**AC servo motor, 750 W, with position encoder**

**Who and why**
- For an automation company that sells servo drives to machine builders and has its motors made under contract.
- Its 200 V drive needs a quick, compact motor for feed axes and small robots.

**Performance**
- 750 W at 3,000 rpm; 2.4 N m rated, 7.1 N m peak, 4,500 rpm at most
- Current: 4.3 A continuous, 13 A for 3 s
- Rotor inertia up to 1.5 × 10⁻⁴ kg m²; cogging up to 3% of rated torque
- 2,500 pulses a turn with index and commutation signals, from 5 V; angular error under 0.1°

**Loads and life**
- 392 N radial at the middle of the shaft end, with 147 N thrust toward the motor
- 20,000 h at 3,000 rpm under both loads
- A 100 N pull on either lead must not reach its connections

**Must fit**
- Square flange 80 × 80 mm, four holes for M5 on a 90 mm circle
- Pilot 70 h7, 3 mm high
- Shaft 19 h6, ending 35 mm from the mounting face, with key DIN 6885 A 6 × 6 × 22
- Drive's connectors: four-way power plug at 4.2 mm pitch, 15-way D-sub for the encoder

**Size and mass**
- Up to 160 mm behind the mounting face
- Lead exits within 65 mm of the shaft axis, not counting the leads
- Up to 4 kg

**Environment and safety**
- Up to 40 °C, no fan, any mounting position
- IP40 overall; body joints and lead exits closed to oil mist
- 1,500 V test from winding to housing

**Business**
- 30,000 a year
- Middle price: cost matters, but not at the expense of life or smooth running

The designer's answer:

## What the shaft and the drive ask for

At 3,000 rpm, 2.4 N m × 314 rad/s gives 754 W. The drive's 13 A must make 7.1 N m, so the motor needs at least 0.55 N m/A. More turns give more torque per ampere, but also more voltage at speed. I aim for 0.56 N m/A warm: 4.3 A rated and 12.7 A peak. At 4,500 rpm the back-EMF between lines is then √3 × 0.56 × 471 / 3 = 152 V. The coils' own drop has to be added before 200 V is shown to suffice.

The bearing centres lie 96 mm apart, and the radial load acts 29 mm beyond the front one. The front bearing carries 392 × 125 / 96 = 510 N, the rear one 118 N. Bending at the front journal is 392 × 29 / 785 mm³ = 14 MPa. Peak torque and a notch factor of 3 raise that to about 50 MPa, against some 200 MPa of fatigue strength, so the standard shaft end is strong enough.

## The main choices

| Question | Chosen | Alternative, and why it loses |
|---|---|---|
| Stator core | Twelve separate teeth, each wound alone | A one-piece ring, wound by needle through its slots. Neighbouring coils come within 0.7 mm of each other near the bore, which leaves no lane for a needle about 3 mm wide |
| Middle housing | Extruded barrel between two castings | A cast barrel. At 1.5° of draft, its wall would change by 1.8 mm over 70 mm, and the long screw holes would need drilling |
| Axial location | Rear bearing locked | Front bearing locked. Over 112 mm to the encoder disc, aluminium outgrows steel by 0.07 mm at 60 K, out of a 0.5 mm optical gap |
| Encoder | Optical, glass disc | A magnetic sensor on the axis. Its usual error of some tenths of a degree spans several pulses of 0.144° |

## Copper in the slots, and insulation round it

Each tooth carries 34 turns of 0.85 mm copper wire. Four coils in series make a phase: 136 turns, about 20 m of wire, or 0.6 Ω. Rated copper loss is 3 × 4.3² × 0.6 = 33 W when cold.

A 0.2 mm polyester liner lies on each flank and folds shut over the finished coil, so two films part the phases in every slot. The liners stand 2.5 mm beyond the core. Moulded caps guide the coil heads. The rear caps hold the terminal pins, and one ring-shaped board joins all 24.

## A steel core in a warm aluminium barrel

The core is 73.09 mm across and sits in a 73 K7 bore. At 95 °C the barrel outgrows it by about 0.06 mm, so at the bore's upper limit only 0.02 mm of grip remains, or 0.005 mm with the core's own tolerance. That still centres the core, but its cooling has to be tested, and I don't trust it with torque. A 3 mm pin takes that: 7.1 N m / 36.5 mm = 195 N, or 28 MPa in shear and, as it tilts, about 130 MPa on aluminium that yields at 170 MPa.

## A light rotor

The rotor is 42 mm across and runs in a 43 mm bore. Magnets add 0.50, the steel sleeve 0.42 and the shaft with the rest about 0.3, together 1.2 × 10⁻⁴ kg m².

Eight poles against twelve teeth cog 24 times a turn. The magnets' crowns, of 13 mm radius, soften each step.

The sleeve is pressed on with 22 H7/s6. At the least interference of 0.014 mm the pressure is 38 MPa, which holds about 149 N m at a friction of 0.1, before surface smoothing takes its share, against a peak of 7.1 N m. At 4,500 rpm each 18 g magnet pulls outward with about 73 N. That is 0.12 MPa on its glue, which bears several MPa even hot, and a wound aramid band backs up the glue.

## Locking the rear bearing from behind

The front bearing is a 6204 that slides in its seat under a wave washer, at about 110 N. The rear one is a 6202 with a snap ring. A steel retainer, screwed on from the back, presses its outer ring forward through a shim until the snap ring seats. The shim is chosen by gauge to stand 0.02 to 0.07 mm proud, which takes up the tolerances of bearing and ring.

With the shaft end up, thrust, spring and rotor together put 147 + 110 + 8 = 265 N on this bearing. With its radial share the equivalent load is about 490 N. A rating of 7.8 kN then gives 22,000 h at 3,000 rpm. Above about 125 N of spring it would fall short of 20,000 h, so the spring's tolerances have to be worked out. The rear bearing limits life, not the larger front one.

## Keeping 2,500 lines in view

On a track of 17.5 mm radius one line pitch is 0.044 mm. The disc has 0.2 mm of play on its hub, so it can be centred within 0.005 mm on the turning shaft before its glue cures. That leaves 0.005 / 17.5 rad = 0.016° of error. The lamp holder locates on the bearing retainer, and the board on the holder, so the optics refer to the locked bearing.

## Leads that can be pulled

A brass ferrule is crimped on each jacket and bears on rigid plastic, so the rubber only seals. The power lead runs along the body under a hood, which also covers the phase plug and the earth screw. The hood's threads are blind; the earth thread goes through, inside the gasket.

## Materials and processes at 30,000 a year

| Pieces | Material | Process, and what it asks |
|---|---|---|
| Front flange, rear bracket, encoder cover | Aluminium A380 | Die-cast with draft, then machined at seats and spigots |
| Stator frame | Aluminium 6063-T6 | Extruded with its screw holes, sawn, bored |
| Laminations | Electrical steel M400-50A | Stamped and interlocked in a progressive die |
| Slot liners | PET film | Cut from the reel, folded hot |
| Coil caps, hood, clamp | PBT-GF30 V0 | Moulded |
| Balance rings, encoder holder | PBT-GF30 | Moulded |
| Shaft; rotor core | Steel C45; S355 | Turned; the shaft's seats are ground |
| Bearing retainer | Steel DC01 | Stamped, tapped, plated |
| Encoder hub | Aluminium 6061-T6 | Turned, flats milled |
| Lead seals | NBR | Transfer moulded |
| Boards | FR4 | Etched, soldered |

Bearings, magnets, glass disc, photo chip, connectors and screws are bought.

## Closing it up, and opening it again

1. Wind the teeth, close and weld the ring, and shrink the frame over it. Solder the connection board on and varnish the stator.
2. Set the stator on the rear bracket. Lower the balanced rotor in between two centres; the lower one reaches up through the open bearing seat.
3. From the back, fit snap ring, shim and retainer.
4. Lay in the wave washer, put the flange on and tighten four M4 × 90 screws. They grip 7 mm of thread.
5. Build the encoder, plug in the leads, and fit cover, hood and clamp.

For service, two notches let a screwdriver prise the cover off its O-ring. A 30 mm fold in the encoder wires lets it be lifted away.

## Check against the brief

| Target | Verdict |
|---|---|
| Power, torque, speed, current | To be tested; they rest on the estimated 0.56 N m/A |
| Inertia | Met by calculation, 1.2 × 10⁻⁴ kg m² of 1.5 allowed |
| Cogging | To be tested; estimated under 2% |
| Pulses, signals, 0.1° | 2,500 lines met; signals and error to be tested |
| Shaft loads, 20,000 h | Bearing fatigue 22,000 h, met only if the spring stays under 125 N; grease life to be tested |
| 100 N lead pull | To be tested, crimps above all |
| Flange, pilot, shaft, key, plugs | Met as drawn: 80 mm, four 6 mm holes on 90 mm; 70 h7 × 3; 19 h6, ending at 35 mm; 6 × 6 × 22; 4.2 mm pitch, 15-way |
| 160 mm; 65 mm | Met: 142 mm; 59 mm over the hood screws |
| 4 kg | About 3.2 kg; to be weighed |
| 40 °C without a fan | To be tested, in every mounting position |
| IP40, oil mist | To be tested |
| 1,500 V | To be tested on every motor |
| Middle price | Not costed |

Weak spots still open:
- The shaft passes through a plain gap. The flange has a seat for an oil seal, but none is fitted. If the buyer expects oil there, the cast seat must be machined and a seal added.
- The power connectors are rated 13 A, hardly above the peak current. Their heating over its 3 s has to be tested with the 0.75 mm² cores.
- Only about 1.3 mm of metal lies outside the tie screws' threads in the rear bracket. The tightening torque it bears must be worked out.
- With all tolerances the optical gap may shrink to about 0.2 mm, an estimate to be tested. If the full tolerance chain lets the disc touch, the encoder holder must be taller.

design.py (build123d, millimetres) builds the pieces and their assembly, and ends with product, the parts list, where each made piece names the folder of its shop programs. Its other words: bodies: what moves as one, the first standing still; joins: how the copies of a body hold; joints: a tree, each at 0 in the pose drawn; loose: taken away before the rest moves; flexible: thin and springy; cables: drawn only; order: each copy with the way it comes from, and how far; show: about six seconds of the product at work; in_place: wound, tied or threaded where it sits; yearly: how many are made in a year; spec: the ratings, loads, sizes and flows of such a product; drives: what moves each axis; tools: tool points with their payload; tolerances: datums, sizes and fits that matter, by piece. Part 1 of 2:

FILE: design.py
"""750 W AC servo motor with an 80 mm flange and an optical encoder."""

import functools
import math

from build123d import *


# ---------------------------------------------------------------- housing
COVER_L, BRACKET_L, FRAME_L, FLANGE_L = 30, 24, 70, 18
BRACKET_Z = COVER_L
FRAME_Z = BRACKET_Z + BRACKET_L
FACE_Z = FRAME_Z + FRAME_L + FLANGE_L  # the mounting face
BODY_D = 79
PAD_W, PAD_R, PAD_BLEND = 40, 3.5, 2  # two flat pads carry the tie screws
CHANNEL_W, CHANNEL_DEPTH = 23, 0.8  # for the rating label
LABEL_W, LABEL_L, LABEL_R, LABEL_T = 21, 56, 1, 0.1
TIE_PCD, TIE_ANGLE, TIE_L, TIE_HOLE = 80, 24, 90, 4.4
TIE_POCKET_W, TIE_POCKET_DEPTH, TIE_THREAD_L = 8.2, 5, 8.5
DRAFT, CORE_DRAFT, PIN_DRAFT = 1, 2, 3  # degrees: outside, in hollows, on short cores and ribs
STOCK = 0.5  # left on the castings for machining
LEAD_IN = 0.5
FRONT_SPIGOT_D, REAR_SPIGOT_D, SPIGOT_L, SPIGOT_LEAD = 72, 73, 6, 0.3  # each centres on the land beyond its O-ring
CORE_SPIGOT_L, CORE_GAP = 5.5, 1  # the spigot that faces the core stays clear of the longest stack
SPIGOT_PLAY, FRAME_PLAY = 0.04, 0.01  # the core swells the frame's rear bore by 0.04, which adds to the play there
FLANGE_HOLLOW_D, BRACKET_HOLLOW_D, HOLLOW_DRAFT, RING_LEAD, RING_LEAD_L = 67.4, 68, 1.5, 0.4, 0.7
CORD, GROOVE_W, GROOVE_DEPTH, GROOVE_AT = 1.5, 2, 1.2, RING_LEAD_L  # O-rings, squeezed by a fifth
RIB_T, ROOT_R = 2.2, 0.8

# Front flange: 80 mm servo flange, pilot 70 h7, four holes for M5 on PCD 90
FLANGE, FLANGE_T, FLANGE_R = 80, 8, 4
MOUNT_PCD, MOUNT_HOLE = 90, 6
PILOT_D, PILOT_H, PILOT_BORE = 69.985, 3, 65
PILOT_LIMITS = (-0.03, 0)  # ISO 286: 70 h7
TROUGH_Z, NOSE_D, NOSE_Z = -0.5, 46, 2
SEAL_SEAT_D, SEAL_SEAT_Z, OPENING_D = 30, -1, 21.5
FLANGE_WEB_Z, FRONT_SEAT_Z, FRONT_BOSS_D, FRONT_BOSS_Z = -4, -3, 53, -17.5
FLANGE_RIBS, FLANGE_RIB_H = 8, 10

# Bearings, both pressed on the shaft only: 6204 slides in the flange, 6202 NR is clamped in the rear bracket
FRONT_BORE, FRONT_OD, FRONT_W, FRONT_RING_D = 20, 47, 14, 28.6
REAR_BORE, REAR_OD, REAR_W, REAR_RING_D = 15, 35, 11, 21.4
SEAT_H7, JOURNAL_K5 = 0.01, 0.005  # against the nominal size
SEAT_LIMITS, FRONT_JOURNAL_LIMITS, REAR_JOURNAL_LIMITS = (0, 0.025), (0.002, 0.011), (0.001, 0.009)  # ISO 286: 35 and 47 H7, 20 k5, 15 k5
WAVE_OD, WAVE_ID, WAVE_T, WAVE_GAP, WAVE_BITE, WAVES, WAVE_FREE = 46.4, 40, 0.5, 1.5, 0.15, 4, 2.4
CLIP_GROOVE_D, CLIP_GROOVE_W, CLIP_AT, CLIP_OD, CLIP_T = 33.17, 1.35, 2, 39.7, 1.1  # ISO 464 groove and snap ring on a 35 mm outer ring
RETAINER_D, RETAINER_BORE, RETAINER_T, RETAINER_PLAY = 64, 30, 2.5, 0.08  # it lies flat on the bracket, since it carries the encoder
SHIM_OD, SHIM_T, SHIM_NIP = 42, 0.3, 0.04  # DIN 988; it stands proud of the retainer's seat by the nip, which clamps the bearing
RETAINER_R, RETAINER_ANGLES, RETAINER_THREAD_L = 26.5, (60, 170, 300), 6.5  # unevenly spaced, which clocks it
POST_R, POST_ANGLES = 24.5, (30, 150, 270)
PEG_R, PEG_ANGLE, PEG_D, PEG_L = 20, 210, 2.5, 2

# Rear bracket, from its joint with the cover
BRACKET_WEB_Z, REAR_SEAT_Z, REAR_BOSS_D, REAR_BOSS_Z, CLIP_ROOM_D = 3.1, -1, 44, 9.5, 42.4
RECESS_Z, CLIP_SEAT_Z = REAR_SEAT_Z - SHIM_T + SHIM_NIP, REAR_SEAT_Z + CLIP_AT + CLIP_T
BRACKET_RIB_H, SCREW_BOSS_D, SCREW_BOSS_H = 3.5, 7, 5.4
TIP_ROOM_D, TIP_ROOM_L = 3.3, 1  # for the tips of the encoder board's screws
POWER_SEAT_Y, POWER_EXIT_Z, WINDOW_W, WINDOW_H, WINDOW_R, HOOD_SCREW_X = 40, 11, 12, 10, 2, 14.8
EARTH_AT, LUG_T, LOCK_WASHER_D, LOCK_WASHER_T = (10, 6.2), 0.8, 7.6, 0.9  # on the hood's seat, from the middle of the window
COVER_THREAD_L, HOOD_THREAD_L, PAD_WALL = 6.5, 6.5, 9

# Encoder cover
COVER_FLOOR, COVER_BORE, COVER_EDGE_R, COVER_SEAT_L = 2.5, 71.8, 2.5, SPIGOT_L + 0.5
COVER_SCREW_L, COVER_NOTCH_W, COVER_NOTCH_DEPTH = 25, 6.2, 10
PRY_W, PRY_DEPTH, PRY_X = 7, 1.2, 37.9
SIGNAL_HOLE, SIGNAL_SEAT_Y, SIGNAL_SEAT_L, SIGNAL_EXIT_Z, CLAMP_SCREW_X = 8, 39.3, 16, 14.5, 10.5
CLAMP_THREAD_L, CLAMP_RIB_D, CLAMP_RIB_Y, CLAMP_RIB_H = 5.8, 6.4, 34, 17

# ---------------------------------------------------------------- stator: 12 teeth, each wound by itself
TEETH, LAMINATIONS, LAMINATION_T = 12, 108, 0.5
STACK_L = LAMINATIONS * LAMINATION_T  # gauged to within one sheet
STACK_Z = FRAME_Z + CORE_SPIGOT_L + CORE_GAP
CORE_D, CORE_SHRINK, STATOR_BORE = REAR_SPIGOT_D, 0.09, 43  # a K7 bore still grips by 0.02 at 95 C; the fit centres and cools the core, and a pin keys it
FRAME_BORE_LIMITS = (-0.021, 0.009)  # ISO 286: 73 K7
STATOR_PIN_D, STATOR_PIN_L, STATOR_PIN_PRESS, PIN_GROOVE_W, PIN_GROOVE_DEPTH = 3, 4, 0.02, 3.06, 1.5
TOOTH_W, SHOE_W, SHOE_Y, YOKE_Y, SLOT_R = 6, 9, 22.8, 32, 0.3
TONGUE_R, TONGUE_PLAY, TONGUE_AT, WELD_GROOVE_R, WELD_GROOVE_DEPTH = 0.6, 0.03, 34.55, 0.9, 0.5
DIMPLE_D, DIMPLE_H, DIMPLE_PRESS, DIMPLE_YS = 1.5, 0.25, 0.02, (24.8, 30)
LINER_T, LINER_OVER = 0.2, 2.5  # 2.7 of creepage from wire to core
FLAP_GAP, FLAP_Y, LIP_Y = 0.1, 23.4, 25  # the flap's distance from the middle of the slot, its edge, and the edge of the lip under it
TAB_YS, TAB_OVER = (24, 31), 8.5
CAP_WALL, CAP_OD, CAP_PLAY, CHEEK_DRAFT = 1.1, 66.2, 0.05, 0.6
INNER_CHEEK, TERMINAL_CHEEK, OUTER_CHEEK_W, OUTER_CHEEK_H, BOARD_SEAT_H = (10, 4.5), (6.2, 7), 9, 9.5, 11  # widths, and heights over the foot
SADDLE_H, SADDLE_R = 0.9, 0.8
TERMINAL_X, TERMINAL_Y, TERMINAL_D, TERMINAL_L, TERMINAL_SUNK, TERMINAL_BOSS_D = 2.7, 20.2, 1, 10.5, 3.5, 2.8
TERMINAL_TOP = LINER_OVER + TERMINAL_CHEEK[1]
TAPE_W, TAPE_T = 12, 0.13
WIRE_D, WIRE_PITCH, LAYER_PITCH = 0.9, 0.92, 0.8  # 0.85 copper; the size is that over its enamel. Each layer lies in the furrows of the last
COIL_LAYERS = (range(0, 9), range(8, -1, -1), range(0, 9), range(8, 1, -1))  # the rows that each layer fills: 34 turns
COIL_X = TOOTH_W / 2 + LINER_T + WIRE_D / 2
COIL_Y = SHOE_Y + LINER_T + WIRE_D / 2
CROSSOVER = 2  # from layer to layer at the end where the wire changes rows
BOARD_T = 1.6
RING_BOARD_OD, RING_BOARD_ID, TERMINAL_HOLE = 65, 37, 1.4
RING_BOARD_Z = STACK_Z - LINER_OVER - BOARD_SEAT_H - BOARD_T
HEADER_Y, HEADER_PITCH, HEADER_HOLE, HEADER_PEG_Y, HEADER_PEG_D = 23.6, 3, 1.02, 4.32, 3  # Molex Micro-Fit, one row, side entry
HEADER_W, HEADER_H, HEADER_BACK, HEADER_FRONT = 12.65, 4.37, 0.98, 8.92
PHASE_PLUG_W, PHASE_PLUG_H, PHASE_PLUG_IN, PHASE_PLUG_OUT = 9.85, 3.9, 6.4, 7.6

# ---------------------------------------------------------------- rotor
SHAFT_D, SHAFT_OUT, SHAFT_LIMITS = 18.993, 35, (-0.013, 0)  # 19 h6
HUB_STOP, HUB_STOP_EDGE = PILOT_H + 1, 0.1  # a square shoulder keeps a pulley off the pilot's rim
CENTRE_D, CENTRE_PILOT, CENTRE_DEPTH = 5.3, 2.5, 5.5  # DIN 332 A2.5
KEY_W, KEY_L, KEY_P9, KEYWAY_DEPTH, KEY_FROM_END = 6, 22, 0.03, 3.5, 3  # DIN 6885 A
COLLAR_D, CORE_SEAT_D, CORE_PRESS, SHOULDER_D, STUB_D = 26, 22, 0.04, 20, 10
CORE_SEAT_S6 = (0.035, 0.048)  # 22 H7/s6: this fit alone carries the torque
RELIEF_W, RELIEF_DEPTH = 2, 0.3
# Crowned magnets: this width and crown leave under 2% of cogging against 12 slots
POLES, MAGNET_W, MAGNET_T, MAGNET_CROWN_R, MAGNET_L, BOND = 8, 11.5, 4, 13, STACK_L - 0.2, 0.03
ROTOR_CORE_D, ROTOR_D = 33.4, 42  # air gap 0.5
CROWN_AT = ROTOR_CORE_D / 2 + BOND + MAGNET_T - MAGNET_CROWN_R
BALANCE_BORE, BALANCE_D, BALANCE_H, BALANCE_WALL, BALANCE_FLANGE_D, BALANCE_FLANGE_T, SPACER_L = 26.4, 35.8, 7, 0.9, 40, 1.1, 5
REAR_BEARING_Z = BRACKET_Z + REAR_SEAT_Z
FRONT_BEARING_Z = FACE_Z + FRONT_SEAT_Z - WAVE_GAP - FRONT_W
STUB_Z, STUB_THREAD_L = REAR_BEARING_Z - 7, 9.5
SHAFT_END_Z = FACE_Z + SHAFT_OUT
WRAP_T, WRAP_L, BAND_W, BAND_T, BAND_FROM_END = 0.15, 30.5, 4, 1, 11

# ---------------------------------------------------------------- encoder: 2500 pulses a turn
ENCODER_Z = BRACKET_Z + RECESS_Z - RETAINER_T  # the face that carries it
DISC_OD, DISC_ID, DISC_T, DISC_Z, DISC_PLAY = 39, 13, 1, ENCODER_Z - 8.3, 0.2  # the play lets it be centred on its track
TRACK_R, OPTICS_ANGLE, OPTICAL_GAP = 17.5, 330, 0.5
CHIP_W, CHIP_T, MASK_W, MASK_T = 5, 0.9, 4, 0.3
SIGNAL_BOARD_Z = DISC_Z - OPTICAL_GAP - MASK_T - CHIP_T  # its face toward the disc
SIGNAL_BOARD_OD, SIGNAL_BOARD_ID = 56, 10
BOARD_PEG_D, BOARD_PEG_R, BOARD_PEG_POST_D = 2, 23.2, 3.2
HUB_D, HUB_HOLE, HUB_BORE_L, HUB_PLAY = 20, 4.3, 8, 0.02
HUB_NECK_D, HUB_NECK_L, HUB_FLATS, HUB_FLATS_L = 9, 5, 8, 2.7
HUB_BODY_L = REAR_BEARING_Z - SIGNAL_BOARD_Z - 0.5
HUB_L = HUB_BODY_L + HUB_NECK_L
HOLDER_H, HOLDER_WALL, HOLDER_BORE, HOLDER_HOLE, HOLDER_POST_D, HOLDER_PILOT_L = ENCODER_Z - SIGNAL_BOARD_Z, 1.6, 42, 22, 6.2, 2
LAMP_D, LAMP_H = 5, 4
SOCKET_Y, SOCKET_PITCH, SOCKET_L, SOCKET_H, SIGNAL_WAYS = 19.5, 1.25, 4.1, 4.25, 11  # JST GH, side entry
LAMP_SOCKET_R, PLUG_OUT = 20.5, 2.6

# ---------------------------------------------------------------- leads
POWER_D, SIGNAL_D, CORE_WIRE_D, LAMP_WIRE_D = 8, 6, 1.7, 0.8
GRIP = 0.4  # the rubber's bores are this much smaller than the leads
POWER_FERRULE, SIGNAL_FERRULE = (10, 7.2, 6), (7.5, 5.4, 5)  # as crimped: across the flats, bore, length
HOOD_W, HOOD_BACK, HOOD_FRONT, HOOD_H, HOOD_WALL, HOOD_BOSS_D, HOOD_STOP_D = 31.8, 10.2, 12.1, 14.6, 1.7, 7.6, 5.6
TUNNEL_W, TUNNEL_Y, TUNNEL_L, POWER_AXIS = 10.6, 10.7, 5.5, 7
SEAL_T, SQUEEZE = 1.5, 0.3
CLAMP_L, CLAMP_W, CLAMP_T, CLAMP_BOSS_D, CLAMP_H = 29, 15, 3, 13, 8.5
BUSH_FLANGE_D, BUSH_FLANGE_T, BUSH_NOSE_L = 11, 2, 3
DSUB_W, DSUB_L, DSUB_T, DSUB_FRONT_L, DSUB_NECK_W, DSUB_NECK_T = 46, 40, 14.5, 19, 25, 18
DSUB_SCREW_X, DSUB_SCREW_Y, JACK_X, BOOT_L = 8.7, -25, 16.66, 7  # D-sub DA-15: jack screws 33.32 apart
DSUB_FLANGE, DSUB_EDGE_R, DSUB_SEAM, DSUB_RING_D = (39.2, 12.5), 1, 0.3, 7
DSUB_AT, DSUB_TURN = (190, 135, 18.75), (29, 11, -63)
POWER_PLUG_AT, POWER_PLUG_W, POWER_PLUG_L, POWER_PLUG_PITCH = (-205, 100), 9.6, 20, 4.2


def polar(r, degrees):
    return r * math.cos(math.radians(degrees)), r * math.sin(math.radians(degrees))


def lean(height, degrees):
    return height * math.tan(math.radians(degrees))


TIE_ANGLES = [side + way * TIE_ANGLE for side in (90, 270) for way in (-1, 1)]
TIE_PLACES = [polar(TIE_PCD / 2, a) for a in TIE_ANGLES]
MOUNT_PLACES = [polar(MOUNT_PCD / 2, 45 + 90 * k) for k in range(4)]
POST_PLACES = [polar(POST_R, a) for a in POST_ANGLES]
TOOTH_ANGLES = [360 / TEETH * k for k in range(TEETH)]
RETAINER_PLACES = [polar(RETAINER_R, a) for a in RETAINER_ANGLES]
BOARD_PEGS = [(s * BOARD_PEG_R, 0) for s in (-1, 1)]
TERMINALS = [(s * TERMINAL_X, TERMINAL_Y) for s in (1, -1)]  # a coil's start and finish
PHASE_PLACES = [(k * HEADER_PITCH, HEADER_Y) for k in (1, 0, -1)]  # U, V, W
HOOD_SCREWS = [(s * HOOD_SCREW_X, 0) for s in (-1, 1)]
CLAMP_SCREWS = [(s * CLAMP_SCREW_X, 0) for s in (-1, 1)]
BELOW = (Align.CENTER, Align.CENTER, Align.MAX)
ABOVE = (Align.CENTER, Align.CENTER, Align.MIN)


# ================================================================ sketches that pieces share
def section(*corners):
    """A half section in the XZ plane through (r, z) or (r, z, fillet radius)."""
    with BuildSketch() as flat:
        Polygon(*[c[:2] for c in corners], align=None)
        for r, z, radius in (c for c in corners if len(c) == 3):
            fillet(flat.vertices().sort_by_distance((r, z, 0))[0], radius)
    return Plane.XZ * flat.sketch


def body_outline(channel=True):
    """The round body with its two pads."""
    with BuildSketch() as outline:
        Circle(BODY_D / 2)
        RectangleRounded(PAD_W, FLANGE, PAD_R)
        fillet([v for v in outline.vertices() if abs(math.hypot(v.X, v.Y) - BODY_D / 2) < 1e-4], PAD_BLEND)
        if channel:
            x, y = CHANNEL_W / 2, CHANNEL_DEPTH - FLANGE / 2
            Polygon((-x, y), (-x - 2, y - 2), (x + 2, y - 2), (x, y), align=None, mode=Mode.SUBTRACT)
    return outline.sketch


def screw_pockets(width):
    """Four pockets round the tie screws' axes, open toward the pads' faces."""
    with BuildSketch() as pockets:
        for x, y in TIE_PLACES:
            SlotCenterPoint((x, y + math.copysign(width / 2, y)), (x, y), width, rotation=0)
    return pockets.sketch


def spigot_cut(d, z, way, play=SPIGOT_PLAY, length=SPIGOT_L):
    """What the lathe takes round a spigot of diameter d whose joint face lies at z: face, O-ring groove and lead-in. way: 1 if it points up."""
    r, out = (d - play) / 2, FLANGE * 0.6
    steps = [(out, 0), (r, 0), (r, GROOVE_AT), (d / 2 - GROOVE_DEPTH, GROOVE_AT), (d / 2 - GROOVE_DEPTH, GROOVE_AT + GROOVE_W), (r, GROOVE_AT + GROOVE_W),
             (r, length - SPIGOT_LEAD), (r - SPIGOT_LEAD - 1, length + 1), (out, length + 1)]
    return section(*[(x, z + way * h) for x, h in steps])


# ================================================================ housing
@functools.cache
def flange_casting():
    """The front flange as it leaves the die, which parts at the back of the square plate. The mounting face is z = 0."""
    joint, end = -FLANGE_L - STOCK, -FLANGE_L - SPIGOT_L
    pilot, spigot, seat = PILOT_D / 2 + STOCK, FRONT_SPIGOT_D / 2 + STOCK, FRONT_OD / 2 - 0.3
    with BuildPart() as pockets:
        extrude(Plane.XY.offset(-TIE_POCKET_DEPTH) * screw_pockets(TIE_POCKET_W), amount=TIE_POCKET_DEPTH + STOCK, taper=-PIN_DRAFT)
        fillet(pockets.edges().group_by(Axis.Z)[0], 0.5)
    with BuildPart() as casting:
        with BuildSketch(Plane.XY.offset(-FLANGE_T)):
            RectangleRounded(FLANGE, FLANGE, FLANGE_R)
        extrude(amount=FLANGE_T + STOCK, taper=DRAFT)
        extrude(Plane.XY.offset(-FLANGE_T).reverse() * body_outline(channel=False), amount=FLANGE_L - FLANGE_T + STOCK, taper=DRAFT)
        revolve(section((0, end), (spigot - 0.2, end), (spigot, joint), (pilot, STOCK), (pilot - 0.15, PILOT_H), (0, PILOT_H)), Axis.Z)
        # Trough, nose and the seat for an oil seal
        revolve(section((0, PILOT_H), (0, SEAL_SEAT_Z), (SEAL_SEAT_D / 2 - 0.3, SEAL_SEAT_Z, 0.8), (SEAL_SEAT_D / 2, NOSE_Z, 0.4), (NOSE_D / 2 - 0.3, NOSE_Z, 1), (NOSE_D / 2 + 0.5, TROUGH_Z, 1.2),
                        (PILOT_BORE / 2 - 1, TROUGH_Z, 2.5), (PILOT_BORE / 2, PILOT_H)), Axis.Z, mode=Mode.SUBTRACT)
        # Room for the coil ends, bearing boss and cored seat
        revolve(section((0, end), (FLANGE_HOLLOW_D / 2, end), (FLANGE_HOLLOW_D / 2 - lean(FLANGE_WEB_Z - end, HOLLOW_DRAFT), FLANGE_WEB_Z, 1.5),
                        (FRONT_BOSS_D / 2 + lean(FLANGE_WEB_Z - FRONT_BOSS_Z, PIN_DRAFT), FLANGE_WEB_Z, 1.5), (FRONT_BOSS_D / 2, FRONT_BOSS_Z), (seat, FRONT_BOSS_Z),
                        (seat - lean(FRONT_SEAT_Z - FRONT_BOSS_Z, CORE_DRAFT), FRONT_SEAT_Z - STOCK, 0.8), (OPENING_D / 2 - 0.3, FRONT_SEAT_Z - STOCK),
                        (OPENING_D / 2 - 0.55, SEAL_SEAT_Z), (0, SEAL_SEAT_Z)), Axis.Z, mode=Mode.SUBTRACT)
        with BuildSketch(Plane.XY.offset(FLANGE_WEB_Z).reverse()):  # ribs
            with PolarLocations((FRONT_BOSS_D + FLANGE_HOLLOW_D) / 4, FLANGE_RIBS, start_angle=180 / FLANGE_RIBS):
                Rectangle((FLANGE_HOLLOW_D - FRONT_BOSS_D) / 2 + 3, RIB_T + lean(FLANGE_RIB_H, PIN_DRAFT))
        extrude(amount=FLANGE_RIB_H, taper=PIN_DRAFT)
        fillet(casting.edges(Select.NEW), ROOT_R)
        add(pockets.part, mode=Mode.SUBTRACT)
        with Locations(*[(x, y, STOCK) for x, y in MOUNT_PLACES]):
            Cone(MOUNT_HOLE / 2 - 0.75, MOUNT_HOLE / 2 - 0.3, FLANGE_T + STOCK, align=BELOW, mode=Mode.SUBTRACT)
        with Locations(*[(x, y, joint) for x, y in TIE_PLACES]):
            Cone(TIE_HOLE / 2 - 0.2, TIE_HOLE / 2 - 0.75, -joint - FLANGE_T, align=ABOVE, mode=Mode.SUBTRACT)
    return casting.part


def make_front_flange():
    pilot, seat = PILOT_D / 2, (FRONT_OD + SEAT_H7) / 2
    with BuildPart() as flange:
        add(flange_casting())
        revolve(section((pilot, 0), (FLANGE, 0), (FLANGE, PILOT_H), (pilot - LEAD_IN, PILOT_H), (pilot, PILOT_H - LEAD_IN)), Axis.Z, mode=Mode.SUBTRACT)
        revolve(spigot_cut(FRONT_SPIGOT_D, -FLANGE_L, -1), Axis.Z, mode=Mode.SUBTRACT)
        revolve(section((0, FRONT_BOSS_Z), (seat + LEAD_IN, FRONT_BOSS_Z), (seat, FRONT_BOSS_Z + LEAD_IN), (seat, FRONT_SEAT_Z), (OPENING_D / 2, FRONT_SEAT_Z), (OPENING_D / 2, 0), (0, 0)),
                Axis.Z, mode=Mode.SUBTRACT)
        with Locations(*MOUNT_PLACES):
            Hole(MOUNT_HOLE / 2)
        with Locations(*TIE_PLACES):
            Hole(TIE_HOLE / 2)
    return flange.part


def make_stator_frame():
    """The core goes in from the back, along the pin that keys it, up to a shoulder."""
    rear, front, shoulder = REAR_SPIGOT_D / 2, FRONT_SPIGOT_D / 2, STACK_Z + STACK_L - FRAME_Z
    with BuildPart() as frame:
        extrude(body_outline(), amount=FRAME_L)
        revolve(section((0, 0), (rear + RING_LEAD, 0), (rear, RING_LEAD_L), (rear, shoulder), (front, shoulder), (front, FRAME_L - RING_LEAD_L), (front + RING_LEAD, FRAME_L), (0, FRAME_L)),
                Axis.Z, mode=Mode.SUBTRACT)
        with Locations(*TIE_PLACES):
            Hole(TIE_HOLE / 2)
        with Locations(Plane.XZ.offset(FLANGE / 2 - CHANNEL_DEPTH)), Locations((0, shoulder - STACK_L / 2)):  # under the label
            Hole((STATOR_PIN_D - STATOR_PIN_PRESS) / 2, STATOR_PIN_L)
    return frame.part


def pin(d, length, lead):
    with BuildPart() as dowel:
        Cylinder(d / 2, length, align=ABOVE)
        chamfer(dowel.edges().filter_by(GeomType.CIRCLE), lead)
    return dowel.part


def make_rating_label():
    with BuildPart() as label:
        with BuildSketch():
            RectangleRounded(LABEL_W, LABEL_L, LABEL_R)
        extrude(amount=LABEL_T)
    return label.part


@functools.cache
def bracket_casting():
    """The rear bracket as it leaves the die, which parts at the joint with the frame, so that the pads are full round the tie screws. The joint with the cover is z = 0."""
    spigot, seat, room, recess = REAR_SPIGOT_D / 2 + STOCK, REAR_OD / 2 - 0.3, CLIP_ROOM_D / 2 - 0.3, RETAINER_D / 2 - 0.3
    joint, end, back = BRACKET_L + STOCK, BRACKET_L + CORE_SPIGOT_L, -SPIGOT_L
    with BuildPart() as casting:
        with BuildSketch(Plane(origin=(0, 0, joint), x_dir=(-1, 0, 0), z_dir=(0, 0, -1))):
            add(body_outline())
            with Locations((0, POWER_SEAT_Y + STOCK + 0.2)):  # a raised land for the power lead's hood
                RectangleRounded(PAD_W, 8, 1, align=(Align.CENTER, Align.MAX))
        extrude(amount=joint + STOCK, taper=DRAFT)
        revolve(section((0, back), (spigot - 0.2, back), (spigot, -STOCK), (spigot, joint), (spigot - 0.2, end), (0, end)), Axis.Z)
        revolve(section((0, end), (0, back), (recess, back), (recess - 0.3, RECESS_Z - STOCK, 0.8), (room, RECESS_Z - STOCK), (room - 0.2, CLIP_SEAT_Z - STOCK, 0.5),
                        (seat - lean(REAR_BOSS_Z - CLIP_SEAT_Z, PIN_DRAFT), CLIP_SEAT_Z - STOCK), (seat, REAR_BOSS_Z), (REAR_BOSS_D / 2, REAR_BOSS_Z),
                        (REAR_BOSS_D / 2 + lean(REAR_BOSS_Z - BRACKET_WEB_Z, PIN_DRAFT), BRACKET_WEB_Z, 1.5),
                        (BRACKET_HOLLOW_D / 2 - lean(end - BRACKET_WEB_Z, HOLLOW_DRAFT), BRACKET_WEB_Z, 1.5), (BRACKET_HOLLOW_D / 2, end)), Axis.Z, mode=Mode.SUBTRACT)
        with BuildSketch(Plane.XY.offset(BRACKET_WEB_Z)):
            for a in (side + a for side in (0, 180) for a in RETAINER_ANGLES):
                with Locations(polar((REAR_BOSS_D + BRACKET_HOLLOW_D) / 4, a)):
                    Rectangle((BRACKET_HOLLOW_D - REAR_BOSS_D) / 2 + 1, RIB_T + 0.4, rotation=a)
        extrude(amount=BRACKET_RIB_H, taper=PIN_DRAFT)
        fillet(casting.edges(Select.NEW), ROOT_R)
        with BuildSketch(Plane.XY.offset(BRACKET_WEB_Z)):  # bosses for the retainer's screws
            for a in RETAINER_ANGLES:
                with Locations(polar(RETAINER_R - 1.5, a)):
                    SlotCenterToCenter(3, SCREW_BOSS_D, rotation=a)
        extrude(amount=SCREW_BOSS_H, taper=PIN_DRAFT)
        with Locations(*[(x, y, joint) for x, y in TIE_PLACES]):  # cored leads for the tapped holes
            Cone(1.05, 1.5, TIE_THREAD_L + 1, align=BELOW, mode=Mode.SUBTRACT)
        with Locations(*[(x, y, -STOCK) for x, y in TIE_PLACES], *[(x, y, RECESS_Z - STOCK) for x, y in RETAINER_PLACES]):
            Cone(1.1, 0.8, COVER_THREAD_L + 0.5, align=ABOVE, mode=Mode.SUBTRACT)
    return casting.part


def tapped(d, pitch, length):
    """A blind tapped hole down from z = 0: thread, two more pitches of the drill, and its 140 degree point."""
    r, deep = (d - pitch) / 2, length + 2 * pitch
    with BuildPart() as hole:
        revolve(section((0, 0), (d / 2, 0), (d / 2, -length), (r, -length), (r, -deep), (0, -deep - lean(r, 20))), Axis.Z)
    return hole.part


def pad_plane(y, z):
    """On the far pad at height z: its own z points outward and its own y toward the flange."""
    return Plane(origin=(0, y, z), x_dir=(-1, 0, 0), z_dir=(0, 1, 0))


def make_rear_bracket():
    """The bearing seat is bored through, so that a guide can reach the rotor from the back."""
    seat, recess = (REAR_OD + SEAT_H7) / 2, (RETAINER_D + RETAINER_PLAY) / 2
    retainer_thread, tie_thread, cover_thread, hood_thread = tapped(3, 0.5, RETAINER_THREAD_L), tapped(4, 0.7, TIE_THREAD_L), tapped(3, 0.5, COVER_THREAD_L), tapped(3, 0.5, HOOD_THREAD_L)
    with BuildPart() as tip_room:
        revolve(section((0, 0), (TIP_ROOM_D / 2, 0), (TIP_ROOM_D / 2, TIP_ROOM_L), (0, TIP_ROOM_L + lean(TIP_ROOM_D / 2, 20))), Axis.Z)
    with BuildPart() as bracket:
        add(bracket_casting())
        revolve(spigot_cut(REAR_SPIGOT_D, BRACKET_L, 1, FRAME_PLAY, CORE_SPIGOT_L), Axis.Z, mode=Mode.SUBTRACT)
        revolve(spigot_cut(REAR_SPIGOT_D, 0, -1), Axis.Z, mode=Mode.SUBTRACT)
        revolve(section((0, REAR_BOSS_Z), (0, -SPIGOT_L), (recess + LEAD_IN, -SPIGOT_L), (recess, LEAD_IN - SPIGOT_L), (recess, RECESS_Z), (CLIP_ROOM_D / 2, RECESS_Z), (CLIP_ROOM_D / 2, CLIP_SEAT_Z),
                        (seat, CLIP_SEAT_Z), (seat, REAR_BOSS_Z - LEAD_IN), (seat + LEAD_IN, REAR_BOSS_Z)), Axis.Z, mode=Mode.SUBTRACT)
        with Locations(*[(x, y, BRACKET_L) for x, y in TIE_PLACES]):
            add(tie_thread, mode=Mode.SUBTRACT)
        with Locations(*TIE_PLACES):
            add(cover_thread, rotation=(180, 0, 0), mode=Mode.SUBTRACT)
        with Locations(*[(x, y, RECESS_Z) for x, y in RETAINER_PLACES]):
            add(retainer_thread, rotation=(180, 0, 0), mode=Mode.SUBTRACT)
        with Locations(*[(x, y, RECESS_Z) for x, y in POST_PLACES]):
            add(tip_room.part, mode=Mode.SUBTRACT)
        # Seat of the power lead's hood, with the earth screw's thread and the window for the phase plug
        seat_plane = pad_plane(POWER_SEAT_Y, POWER_EXIT_Z)
        with Locations(seat_plane):
            Box(PAD_W + 2, 2 * BRACKET_L, 2, align=ABOVE, mode=Mode.SUBTRACT)
            with Locations(EARTH_AT):
                Hole(4 / 2, PAD_WALL + 1)
            with Locations(*HOOD_SCREWS):  # blind, so that nothing passes the gasket
                add(hood_thread, mode=Mode.SUBTRACT)
        with BuildSketch(seat_plane):
            RectangleRounded(WINDOW_W, WINDOW_H, WINDOW_R)
        extrude(amount=-PAD_WALL, mode=Mode.SUBTRACT)
    return bracket.part


def make_bearing_retainer():
    """Presses through the shim on the rear bearing's outer ring, whose snap ring then seats in the bracket. Its back, z = 0, carries the encoder."""
    with BuildPart() as retainer:
        add(tube(RETAINER_D, RETAINER_BORE, RETAINER_T))
        with Locations(*RETAINER_PLACES):
            Hole(3.4 / 2)
        with Locations(*POST_PLACES):  # tapped M2.5
            Hole(2.5 / 2)
        with Locations(polar(PEG_R, PEG_ANGLE)):
            Hole(PEG_D / 2)
    return retainer.part


def pry_notches():
    """A screwdriver in these two notches prises the cover off its O-ring"""
    with BuildPart() as notches:
        with BuildSketch(Plane.XY.offset(COVER_L - PRY_DEPTH)):
            with Locations(*[(s * (PRY_X + PRY_W / 2), 0) for s in (-1, 1)]):
                RectangleRounded(PRY_W, PRY_W, 1)
        extrude(amount=PRY_DEPTH + STOCK, taper=-PIN_DRAFT)
    return notches.part


@functools.cache
def cover_casting():
    """The encoder cover as it leaves the die, which parts at its mouth. Its back is z = 0."""
    mouth = COVER_L + STOCK
    with BuildPart() as casting:
        extrude(Plane(origin=(0, 0, mouth), x_dir=(-1, 0, 0), z_dir=(0, 0, -1)) * body_outline(channel=False), amount=mouth, taper=DRAFT)
        fillet(casting.edges().group_by(Axis.Z)[0], COVER_EDGE_R)
        x, y = CHANNEL_W / 2, CHANNEL_DEPTH - FLANGE / 2
        with BuildSketch(Plane.XY.offset(mouth)):
            Polygon((-x, y), (-x - 2, y - 2), (x + 2, y - 2), (x, y), align=None)
        extrude(amount=mouth + 1, dir=(0, lean(1, DRAFT), -1), mode=Mode.SUBTRACT)
        revolve(section((0, mouth), (0, COVER_FLOOR), (COVER_BORE / 2 - lean(mouth - COVER_FLOOR, CORE_DRAFT), COVER_FLOOR, 2), (COVER_BORE / 2, mouth)), Axis.Z, mode=Mode.SUBTRACT)
        with Locations(*[(x, CLAMP_RIB_Y, COVER_FLOOR - 1) for x, _ in CLAMP_SCREWS]):  # two ribs keep the clamp's tapped holes blind
            Cone(CLAMP_RIB_D / 2 + lean(CLAMP_RIB_H, CORE_DRAFT), CLAMP_RIB_D / 2, CLAMP_RIB_H, rotation=(0, 0, 90), align=ABOVE)
        with BuildSketch(Plane.XY.offset(COVER_NOTCH_DEPTH).reverse()):  # the notches take the pads' corners
            for x, y in TIE_PLACES:
                with Locations((x + math.copysign(COVER_NOTCH_W, x), y + math.copysign(COVER_NOTCH_W, y))):
                    RectangleRounded(3 * COVER_NOTCH_W, 3 * COVER_NOTCH_W, COVER_NOTCH_W / 2)
        extrude(amount=COVER_NOTCH_DEPTH, taper=-CORE_DRAFT, mode=Mode.SUBTRACT)
        add(pry_notches(), mode=Mode.SUBTRACT)
    return casting.part


def make_encoder_cover():
    r, thread = REAR_SPIGOT_D / 2, tapped(3, 0.5, CLAMP_THREAD_L)
    with BuildPart() as cover:
        add(cover_casting())
        split(bisect_by=Plane.XY.offset(COVER_L), keep=Keep.BOTTOM)
        revolve(section((0, COVER_L), (0, COVER_L - COVER_SEAT_L), (r, COVER_L - COVER_SEAT_L), (r, COVER_L - RING_LEAD_L), (r + RING_LEAD, COVER_L)), Axis.Z, mode=Mode.SUBTRACT)
        with Locations(*[(x, y, COVER_L) for x, y in TIE_PLACES]):
            Hole(3.4 / 2, COVER_L - COVER_NOTCH_DEPTH)
        # Seat of the encoder lead's clamp
        with Locations(pad_plane(SIGNAL_SEAT_Y, SIGNAL_EXIT_Z)):
            Box(PAD_W + 2, SIGNAL_SEAT_L, 2, align=ABOVE, mode=Mode.SUBTRACT)
            Hole(SIGNAL_HOLE / 2, 6)
            with Locations(*CLAMP_SCREWS):
                add(thread, mode=Mode.SUBTRACT)
    return cover.part


# ================================================================ stator; a tooth points from +y at the axis, which is the origin of its pieces
def make_lamination():
    """Two half-sheared dimples lock it to the next sheet. The groove in its back takes the winder's chuck, and on one tooth the stator pin."""
    half, outer = 180 / TEETH, (CORE_D + CORE_SHRINK) / 2
    with BuildPart() as lamination:
        with BuildSketch() as tooth:
            Circle(outer)
            Circle(STATOR_BORE / 2, mode=Mode.SUBTRACT)
            Polygon((0, 0), polar(CORE_D, 90 - half), polar(CORE_D, 90 + half), align=None, mode=Mode.INTERSECT)
            for s in (-1, 1):
                with Locations((s * (TOOTH_W + YOKE_Y) / 2, (SHOE_Y + YOKE_Y) / 2)):
                    Rectangle(YOKE_Y, YOKE_Y - SHOE_Y, mode=Mode.SUBTRACT)
                with Locations((s * (SHOE_W + YOKE_Y) / 2, SHOE_Y)):
                    Rectangle(YOKE_Y, YOKE_Y - SHOE_Y, mode=Mode.SUBTRACT)
            fillet([v for v in tooth.vertices() if abs(abs(v.X) - TOOTH_W / 2) < 1e-4], SLOT_R)
            with Locations(polar(TONGUE_AT, 90 - half)):
                Circle(TONGUE_R)
            with Locations(polar(TONGUE_AT, 90 + half)):
                Circle(TONGUE_R + TONGUE_PLAY, mode=Mode.SUBTRACT)
            with Locations(*[polar(outer - WELD_GROOVE_DEPTH + WELD_GROOVE_R, 90 + s * half) for s in (-1, 1)]):  # the seam's bead lies below the fit
                Circle(WELD_GROOVE_R, mode=Mode.SUBTRACT)
            with Locations((0, outer)):
                RectangleRounded(PIN_GROOVE_W, 2 * PIN_GROOVE_DEPTH, SLOT_R, mode=Mode.SUBTRACT)
        extrude(amount=LAMINATION_T)
        with Locations(*[(0, y) for y in DIMPLE_YS]):
            Cylinder((DIMPLE_D - DIMPLE_PRESS) / 2, DIMPLE_H, align=ABOVE, mode=Mode.SUBTRACT)
            with Locations((0, 0, LAMINATION_T)):
                Cylinder(DIMPLE_D / 2, DIMPLE_H, align=ABOVE)
    return lamination.part


def beside_slot(y, gap):
    """The place at y that lies gap short of the slot's middle, in the liner's coordinates."""
    half = 180 / TEETH
    return Vector(lean(y, half) - gap / math.cos(math.radians(half)) - TOOTH_W / 2, y - (SHOE_Y + YOKE_Y) / 2)


def liner_corners():
    """The middle of the film: lip, leg on the shoe, back, leg on the yoke, flap."""
    t, w = LINER_T / 2, (YOKE_Y - SHOE_Y - LINER_T) / 2
    flap, lip = FLAP_GAP + t, FLAP_GAP + LINER_T + t + 0.02
    return [beside_slot(LIP_Y, lip), beside_slot(SHOE_Y + t, lip), Vector(t, -w), Vector(t, w), beside_slot(YOKE_Y - t, flap), beside_slot(FLAP_Y, flap)]


def make_slot_liner():
    """Polyester film; its back lies on the tooth's flank at x = 0. Lip and flap are folded shut over the finished coil, so that two films part the phases in each slot."""
    low, high = (beside_slot(y, FLAP_GAP + LINER_T / 2) for y in TAB_YS)
    with BuildPart() as liner:
        with BuildSketch():
            with BuildLine():
                FilletPolyline(*liner_corners(), radius=1.5 * LINER_T)
            trace(line_width=LINER_T)
        extrude(amount=STACK_L / 2 + LINER_OVER, both=True)
        with BuildSketch():  # the flap goes on between the coils' heads
            with Locations((low + high) / 2):
                Rectangle(LINER_T, (high - low).length, rotation=-180 / TEETH)
        extrude(amount=STACK_L / 2 + TAB_OVER, both=True)
    return liner.part


def coil_former(inner_cheek, outer_h):
    """A saddle for the wire between two cheeks. Its foot stands on the stack at z = 0 and reaches round the backs of both liners' ends."""
    inner, outer, foot, (inner_w, inner_h) = SHOE_Y + LINER_T, YOKE_Y - LINER_T, LINER_OVER, inner_cheek
    middle, behind = (inner + outer) / 2, (Align.CENTER, Align.MIN)
    with BuildPart() as cap:
        with BuildSketch():
            with Locations((0, inner - CAP_WALL - LINER_T)):
                Rectangle(OUTER_CHEEK_W, CAP_OD, align=behind)
            Circle(CAP_OD / 2, mode=Mode.INTERSECT)
            with Locations(*[(s * (TOOTH_W - CAP_PLAY), middle) for s in (-1, 1)]):
                Rectangle(TOOTH_W, YOKE_Y - SHOE_Y + 2 * CAP_PLAY, mode=Mode.SUBTRACT)
        extrude(amount=foot)
        with BuildSketch(Plane.XZ.offset(-inner + CAP_WALL / 2)) as saddle:
            with Locations((0, foot)):
                Rectangle(TOOTH_W + 2 * LINER_T, SADDLE_H, align=behind)
            fillet(saddle.vertices().group_by(Axis.Y)[-1], SADDLE_R)
        extrude(amount=-(outer - inner + CAP_WALL))
        with BuildSketch(Plane.XY.offset(foot)):
            with Locations((0, inner - CAP_WALL / 2)):
                Rectangle(inner_w, CAP_WALL)
        extrude(amount=inner_h, taper=CHEEK_DRAFT)
        for height in (0, outer_h):
            draft = lean(height, CHEEK_DRAFT)
            with BuildSketch(Plane.XY.offset(foot + height)):
                with Locations((0, outer + draft)):
                    Rectangle(OUTER_CHEEK_W - 2 * lean(height, 2 * PIN_DRAFT), CAP_OD, align=behind)
                Circle(CAP_OD / 2 - draft, mode=Mode.INTERSECT)
        loft()
        with BuildSketch():  # cored out
            with Locations((0, middle)):
                RectangleRounded(3.4, outer - inner - 0.6, 0.6)
        extrude(amount=foot + SADDLE_H - CAP_WALL, taper=CORE_DRAFT, mode=Mode.SUBTRACT)
    return cap.part


def make_end_cap():
    return coil_former(INNER_CHEEK, OUTER_CHEEK_H)


def make_terminal_cap():
    """The rear cap: two bosses are moulded round the coil's terminal pins, and its outer cheek seats the connection board."""
    height, r = TERMINAL_CHEEK[1], TERMINAL_BOSS_D / 2
    with BuildPart() as cap:
        add(coil_former(TERMINAL_CHEEK, BOARD_SEAT_H))
        with Locations(*[(x, y, LINER_OVER) for x, y in TERMINALS]):
            Cone(r, r - lean(height, CHEEK_DRAFT), height, align=ABOVE)
        with BuildSketch(Plane.XY.offset(LINER_OVER)):  # webs tie them to the cheek
            with Locations(*[(x - math.copysign(0.4, x), y) for x, y in TERMINALS]):
                Rectangle(1.2, SHOE_Y - 0.3 - TERMINAL_Y, align=(Align.CENTER, Align.MIN))
        extrude(amount=height, taper=CHEEK_DRAFT)
        with Locations(*[(x, y, TERMINAL_TOP) for x, y in TERMINALS]):
            Hole(TERMINAL_D / 2, TERMINAL_SUNK)
    return cap.part


def make_terminal_pin():
    """Its point finds the hole in the board. The knurl that anchors its foot isn't drawn"""
    with BuildPart() as terminal:
        Cylinder(TERMINAL_D / 2, TERMINAL_L, align=ABOVE)
        chamfer(terminal.edges().group_by(Axis.Z)[-1], 0.3)
    return terminal.part


def make_head_tape():
    """Wound round the twelve outer cheeks, between the coils' heads and the housing."""
    root = CAP_OD / 2 + CAP_PLAY
    tip = root - lean(TAPE_W - LINER_OVER, CHEEK_DRAFT)
    with BuildPart() as tape:
        revolve(section((root, 0), (root + TAPE_T, 0), (root + TAPE_T, LINER_OVER), (tip + TAPE_T, TAPE_W), (tip, TAPE_W), (root, LINER_OVER)), Axis.Z)
    return tape.part


def coil_runs():
    """The straight runs of one coil in winding order, each as (from, to). The stack lies from z = 0 up, and both ends hook round the terminal pins below it."""
    turns = [(layer, COIL_X + LAYER_PITCH * layer, COIL_Y + WIRE_PITCH * (row + layer % 2 / 2)) for layer, rows in enumerate(COIL_LAYERS) for row in rows]
    saddle, hook_z, hug = LINER_OVER + SADDLE_H + WIRE_PITCH / 2, -TERMINAL_TOP - 0.5, (TERMINAL_D + WIRE_PITCH) / 2
    lows = [-LINER_OVER - 0.3, *(-saddle - CROSSOVER * (a[0] + b[0]) / 2 for a, b in zip(turns, turns[1:])), hook_z]
    start_hook, finish_hook = ([(x + s * u * hug, y + v * hug, hook_z) for u, v in ((-1, 0.6), (-1, -1), (1, -1))] for s, (x, y) in zip((1, -1), TERMINALS))
    aside = COIL_Y - WIRE_PITCH - 0.1  # the start passes the upper layers beside the inner cheek
    corners = [(p, WIRE_D) for p in (*start_hook, (COIL_X, aside, hook_z), (COIL_X, aside, lows[0] - 2))]
    for (layer, x, y), start, end in zip(turns, lows, lows[1:]):
        top, radius = STACK_L + saddle + LAYER_PITCH * layer, SADDLE_R + WIRE_PITCH / 2 + LAYER_PITCH * layer
        corners += [((u, y, z), WIRE_D if z in (lows[0], hook_z) else radius) for u, z in ((x, start), (x, top), (-x, top), (-x, end))]
    corners += [(p, WIRE_D) for p in ((-TERMINAL_X - hug, TERMINAL_Y + hug, hook_z), *finish_hook[::-1])]
    places = [Vector(p) for p, _ in corners]
    ways = [(b - a).normalized() for a, b in zip(places, places[1:])]
    backs = [0, *(lean(radius, a.get_angle(b) / 2) for (_, radius), a, b in zip(corners[1:], ways, ways[1:])), 0]
    return [(a + way * before, b - way * after) for a, b, way, before, after in zip(places, places[1:], ways, backs, backs[1:])]


def make_coil():
    runs = coil_runs()
    with BuildPart() as coil:
        with BuildLine() as path:
            for a, b in runs:
                Line(a, b)
            for (a, b), (c, _) in zip(runs, runs[1:]):
                TangentArc(b, c, tangent=b - a)
        with BuildSketch(Plane(runs[0][0], z_dir=runs[0][1] - runs[0][0])):
            Circle(WIRE_D / 2)
        sweep(path=path.wire())
    return coil.part


def terminal_places():
    """Where each tooth's two pins pass through the connection board."""
    return [[tuple(Vector(p).rotate(Axis.Z, a))[:2] for p in TERMINALS] for a in TOOTH_ANGLES]


def make_connection_board():
    with BuildPart() as board:
        with BuildSketch():
            Circle(RING_BOARD_OD / 2)
            Circle(RING_BOARD_ID / 2, mode=Mode.SUBTRACT)
            with Locations(*[p for pair in terminal_places() for p in pair]):
                Circle(TERMINAL_HOLE / 2, mode=Mode.SUBTRACT)
            with Locations(*PHASE_PLACES):
                Circle(HEADER_HOLE / 2, mode=Mode.SUBTRACT)
            with Locations((0, HEADER_Y + HEADER_PEG_Y)):
                Circle(HEADER_PEG_D / 2, mode=Mode.SUBTRACT)
        extrude(amount=BOARD_T)
    return board.part


def phase_silos(play):
    """Three square silos along y; two bevelled corners on one of them key the plug."""
    with BuildSketch(Plane.XZ) as silos:
        with Locations((0, HEADER_H / 2)), GridLocations(HEADER_PITCH, 0, 3, 1):
            Rectangle(2.4 + play, 2.4 + play)
        chamfer(silos.vertices().group_by(Axis.Y)[0].sort_by(Axis.X)[:2], 0.6)
    return silos.sketch


def make_phase_socket():
    """It stands on the board at z = 0; its mouth is at y = 0 and looks toward -y."""
    with BuildPart() as socket:
        Box(HEADER_W, HEADER_FRONT + HEADER_BACK, HEADER_H, align=(Align.CENTER, Align.MIN, Align.MIN))
        extrude(phase_silos(0.1), amount=-PHASE_PLUG_IN - 0.3, mode=Mode.SUBTRACT)
        with BuildSketch(Plane.YZ):  # the ramp that the latch hooks behind
            Polygon((0.2, HEADER_H), (2, HEADER_H), (2, HEADER_H + 1), align=None)
        extrude(amount=0.8, both=True)
        with Locations((0, HEADER_FRONT)), GridLocations(HEADER_PITCH, 0, 3, 1):
            Box(0.64, 0.64, 2 * BOARD_T, align=BELOW)
        with Locations((0, HEADER_FRONT - HEADER_PEG_Y)):
            Cylinder(HEADER_PEG_D / 2 - 0.05, 2 * BOARD_T, align=BELOW)
    return socket.part


def make_phase_plug():
    top, arm = (HEADER_H + PHASE_PLUG_H) / 2, HEADER_H + 1.1
    with BuildPart() as plug:
        with Locations((0, 0, HEADER_H / 2)):
            Box(PHASE_PLUG_W, PHASE_PLUG_OUT, PHASE_PLUG_H, align=(Align.CENTER, Align.MAX, Align.CENTER))
        extrude(phase_silos(0), amount=-PHASE_PLUG_IN)
        with BuildSketch(Plane.XZ.offset(PHASE_PLUG_OUT)):
            with Locations((0, HEADER_H / 2)), GridLocations(HEADER_PITCH, 0, 3, 1):
                Circle(CORE_WIRE_D / 2 + 0.15)
        extrude(amount=-4, mode=Mode.SUBTRACT)
        with BuildSketch(Plane.YZ):  # a rocker latch, whose tail lies in the window
            Polygon((-4.4, top), (-3.6, top), (-3.6, arm), (2.1, arm), (2.1, arm - 0.7), (3.4, arm + 0.3), (3.4, arm + 0.8), (-5.5, arm + 0.8), (-PHASE_PLUG_OUT, arm + 1.6),
                    (-PHASE_PLUG_OUT, arm + 0.4), (-5.5, arm), (-4.4, arm), align=None)
        extrude(amount=1.7, both=True)
    return plug.part


# ================================================================ rotor
def shaft_steps():
    """(diameter, from, to) of each step, measured from the encoder end."""
    ends = [STUB_Z, REAR_BEARING_Z + 0.5, REAR_BEARING_Z + REAR_W, STACK_Z - 2, STACK_Z + STACK_L, FRONT_BEARING_Z, FACE_Z + HUB_STOP, SHAFT_END_Z]
    sizes = [STUB_D - HUB_PLAY, REAR_BORE + JOURNAL_K5, SHOULDER_D, CORE_SEAT_D + CORE_PRESS, COLLAR_D, FRONT_BORE + JOURNAL_K5, SHAFT_D]
    return [(d, a - STUB_Z, b - STUB_Z) for d, a, b in zip(sizes, ends, ends[1:])]

def shaft_reliefs():
    """(diameter, from) of the grooves where a ground seat meets its shoulder."""
    stub, rear, _, seat, _, front, _ = shaft_steps()
    return [(round(d) - 2 * RELIEF_DEPTH, z) for d, z in ((stub[0], stub[2] - RELIEF_W), (rear[0], rear[2] - RELIEF_W), (seat[0], seat[2] - RELIEF_W), (front[0], front[1]))]


def make_shaft():
    steps, length = shaft_steps(), SHAFT_END_Z - STUB_Z
    corners = [(0, 0)]
    for d, a, b in steps[:4]:  # each step leads in toward the collar
        corners += [(d / 2 - LEAD_IN, a), (d / 2, a + LEAD_IN), (d / 2, b)]
    (collar, a, b), (front, _, c), (out, _, _) = steps[4:]
    corners += [(collar / 2, a), (collar / 2, b), (front / 2, b), (front / 2, c - HUB_STOP_EDGE), (front / 2 - HUB_STOP_EDGE, c), (out / 2, c), (out / 2, length - LEAD_IN), (out / 2 - LEAD_IN, length)]
    cone = (CENTRE_D - CENTRE_PILOT) / 2 / lean(1, 30)
    corners += [(CENTRE_D / 2, length), (CENTRE_PILOT / 2, length - cone), (CENTRE_PILOT / 2, length - CENTRE_DEPTH), (0, length - CENTRE_DEPTH - lean(CENTRE_PILOT / 2, 31))]
    thread = tapped(4, 0.7, STUB_THREAD_L)
    with BuildPart() as shaft:
        revolve(section(*corners), Axis.Z)
        for d, z in shaft_reliefs():
            revolve(section((d / 2, z), (COLLAR_D, z), (COLLAR_D, z + RELIEF_W), (d / 2, z + RELIEF_W)), Axis.Z, mode=Mode.SUBTRACT)
        add(thread, rotation=(180, 0, 0), mode=Mode.SUBTRACT)
        Cone(CENTRE_D / 2, 1, (CENTRE_D / 2 - 1) / lean(1, 30), align=ABOVE, mode=Mode.SUBTRACT)
        with BuildSketch(pad_plane(SHAFT_D / 2 - KEYWAY_DEPTH, length - KEY_FROM_END - KEY_L / 2)):
            SlotOverall(KEY_L, KEY_W - KEY_P9, rotation=90)
        extrude(amount=KEY_W, mode=Mode.SUBTRACT)
    return shaft.part


def make_rotor_core():
    """The sleeve that carries the magnets."""
    bore, r = CORE_SEAT_D / 2, ROTOR_CORE_D / 2
    with BuildPart() as core:
        revolve(section((bore, 0), (r - LEAD_IN, 0), (r, LEAD_IN), (r, STACK_L - LEAD_IN), (r - LEAD_IN, STACK_L), (bore + LEAD_IN, STACK_L), (bore, STACK_L - LEAD_IN)), Axis.Z)
    return core.part


def make_magnet():
    """It lies on the core along +x, and its crown falls away toward both edges."""
    with BuildPart() as magnet:
        with BuildSketch():
            Rectangle(ROTOR_D, MAGNET_W, align=(Align.MIN, Align.CENTER))
            with Locations((CROWN_AT, 0)):
                Circle(MAGNET_CROWN_R, mode=Mode.INTERSECT)
            Circle(ROTOR_CORE_D / 2 + BOND, mode=Mode.SUBTRACT)
        extrude(amount=MAGNET_L)
    return magnet.part


def make_balance_ring():
    """It lies on the core's end at z = 0. Eight wedges reach between the magnets and space them; eight pockets take the balancing putty."""
    bore, r, wall, floor, rim, half = BALANCE_BORE / 2, BALANCE_D / 2, BALANCE_WALL, BALANCE_FLANGE_T, BALANCE_FLANGE_D / 2, 180 / POLES
    draft = lean(BALANCE_H, CHEEK_DRAFT)
    flank = [(x, lean(x, half) - (MAGNET_W / 2 + BOND) / math.cos(math.radians(half))) for x in (ROTOR_CORE_D / 2 + BOND, rim - 0.3)]
    with BuildPart() as ring:
        revolve(section((bore, 0), (rim, 0), (rim, floor), (r, floor, 0.3), (r - draft, BALANCE_H), (r - wall, BALANCE_H), (r - wall - draft, floor, 0.3),
                        (bore + wall + 2 * draft, floor, 0.3), (bore + wall + draft, BALANCE_H), (bore + draft, BALANCE_H)), Axis.Z)
        with BuildSketch(Plane.XY.offset(floor)):
            with PolarLocations((bore + r) / 2, POLES, start_angle=half):
                Rectangle(r - bore - wall, wall + 2 * draft)
        extrude(amount=BALANCE_H - floor, taper=CHEEK_DRAFT)
        with BuildSketch():
            with PolarLocations(0, POLES, start_angle=half):
                Polygon(*[(x, -y) for x, y in flank], *flank[::-1], align=None)
        extrude(amount=SPACER_L, dir=(0, 0, -1), taper=CHEEK_DRAFT)
    return ring.part


def tube(outside, bore, length):
    with BuildPart() as ring:
        with BuildSketch():
            Circle(outside / 2)
            Circle(bore / 2, mode=Mode.SUBTRACT)
        extrude(amount=length)
    return ring.part


def make_magnet_band():
    """Wound taut from crown to crown."""
    with BuildPart() as band:
        for over, mode in ((ROTOR_D / 2 - CROWN_AT, Mode.ADD), (MAGNET_CROWN_R + BOND, Mode.SUBTRACT)):
            with BuildSketch():
                RegularPolygon(CROWN_AT, POLES)
                offset(amount=over)
            extrude(amount=MAGNET_L, mode=mode)
    return band.part


def make_key():
    with BuildPart() as key:
        with BuildSketch():
            SlotOverall(KEY_L, KEY_W, rotation=90)
        extrude(amount=KEY_W)
        chamfer(key.edges().group_by(Axis.Z)[-1], 0.3)
    return key.part


def wrap_outline(over):
    """Drawn taut round the shaft and its key, and this far off them."""
    r, x, y = SHAFT_D / 2, KEY_W / 2, SHAFT_D / 2 - KEYWAY_DEPTH + KEY_W
    touch = math.degrees(math.atan2(y, x) - math.acos(r / math.hypot(x, y)))
    with BuildSketch() as outline:
        with BuildLine():
            Polyline(polar(r, touch), (x, y), (-x, y), polar(r, 180 - touch))
            ThreePointArc(polar(r, 180 - touch), (0, -r), polar(r, touch))
        make_face()
        offset(amount=over)
    return outline.sketch


def make_shaft_wrap():
    with BuildPart() as wrap:
        extrude(Plane.XY.offset(-WRAP_L) * wrap_outline(BOND + WRAP_T), amount=WRAP_L + WRAP_T)
        extrude(Plane.XY.offset(-WRAP_L) * wrap_outline(BOND), amount=WRAP_L, mode=Mode.SUBTRACT)
    return wrap.part


def make_wrap_band():
    with BuildPart() as band:
        extrude(wrap_outline(BOND + WRAP_T + BAND_T), amount=BAND_W)
        extrude(wrap_outline(BOND + WRAP_T), amount=BAND_W, mode=Mode.SUBTRACT)
    return band.part


# ================================================================ bearings and their springs
def bearing_rings(bore, outside, width, ring_d, grooved=False):
    """The inner ring with its raceway, and the outer ring with its seals and the row of balls, which is drawn as one bead"""
    pitch, ball = (bore + outside) / 4, 0.29 * (outside - bore) / 2
    with BuildPart() as inner:
        add(tube(ring_d, bore, width))
        with Locations((0, 0, width / 2)):
            Torus(pitch, ball + 0.02, mode=Mode.SUBTRACT)
    with BuildPart() as outer:
        add(tube(outside, ring_d + 0.2, width))
        chamfer(outer.edges().filter_by(GeomType.CIRCLE).group_by(SortBy.RADIUS)[-1], 0.3)
        with Locations((0, 0, width / 2)):
            Torus(pitch, ball)
        if grooved:
            with Locations((0, 0, CLIP_AT)):
                add(tube(CLIP_OD, CLIP_GROOVE_D, CLIP_GROOVE_W), mode=Mode.SUBTRACT)
    return inner.part, outer.part


def make_wave_washer():
    """Drawn a little higher than its gap: free it stands 2.4 mm, and fitted it presses with about 110 N."""
    rise, count = (WAVE_GAP + 2 * WAVE_BITE - WAVE_T) / 2, 12 * WAVES
    rims = [Edge.make_spline([(*polar(d / 2, 360 * k / count), rise * (1 + math.cos(2 * math.pi * WAVES * k / count))) for k in range(count)], periodic=True) for d in (WAVE_ID, WAVE_OD)]
    with BuildPart() as washer:
        add(Solid.extrude(Face.make_surface_from_curves(*rims), (0, 0, WAVE_T)))
    return washer.part


def make_circlip():
    with BuildPart() as clip:
        with BuildSketch():
            Circle(CLIP_OD / 2)
            Circle(CLIP_GROOVE_D / 2 + 0.02, mode=Mode.SUBTRACT)
            Polygon((CLIP_OD, 0), polar(CLIP_GROOVE_D / 2 - 1, 12), polar(CLIP_GROOVE_D / 2 - 1, -12), align=None, mode=Mode.SUBTRACT)
        extrude(amount=CLIP_T)
    return clip.part


def make_o_ring(spigot):
    """Stretched by 1% onto the groove's floor."""
    with BuildPart() as ring:
        Torus(spigot / 2 - GROOVE_DEPTH + CORD / 2, CORD / 2)
    return ring.part


# ================================================================ encoder; its pieces are built with their own z pointing to the back
def make_encoder_hub():
    """Its nose at z = 0 clamps the rear bearing's inner ring. A spanner holds its neck while the screw is tightened."""
    r, seat, neck, shoulder = HUB_D / 2, (DISC_ID - DISC_PLAY) / 2, HUB_NECK_D / 2, REAR_BEARING_Z - DISC_Z - DISC_T
    with BuildPart() as hub:
        revolve(section((STUB_D / 2 + 0.3, 0), (r - 0.3, 0), (r, 0.3), (r, shoulder), (seat, shoulder), (seat, HUB_BODY_L - 0.3), (seat - 0.3, HUB_BODY_L), (neck, HUB_BODY_L),
                        (neck, HUB_L - 0.3), (neck - 0.3, HUB_L), (HUB_HOLE / 2, HUB_L), (HUB_HOLE / 2, HUB_BORE_L), (STUB_D / 2, HUB_BORE_L), (STUB_D / 2, 0.3)), Axis.Z)
        with Locations(*[(0, s * HUB_FLATS, HUB_L) for s in (-1, 1)]):
            Box(HUB_D, HUB_FLATS, HUB_FLATS_L, align=BELOW, mode=Mode.SUBTRACT)
    return hub.part
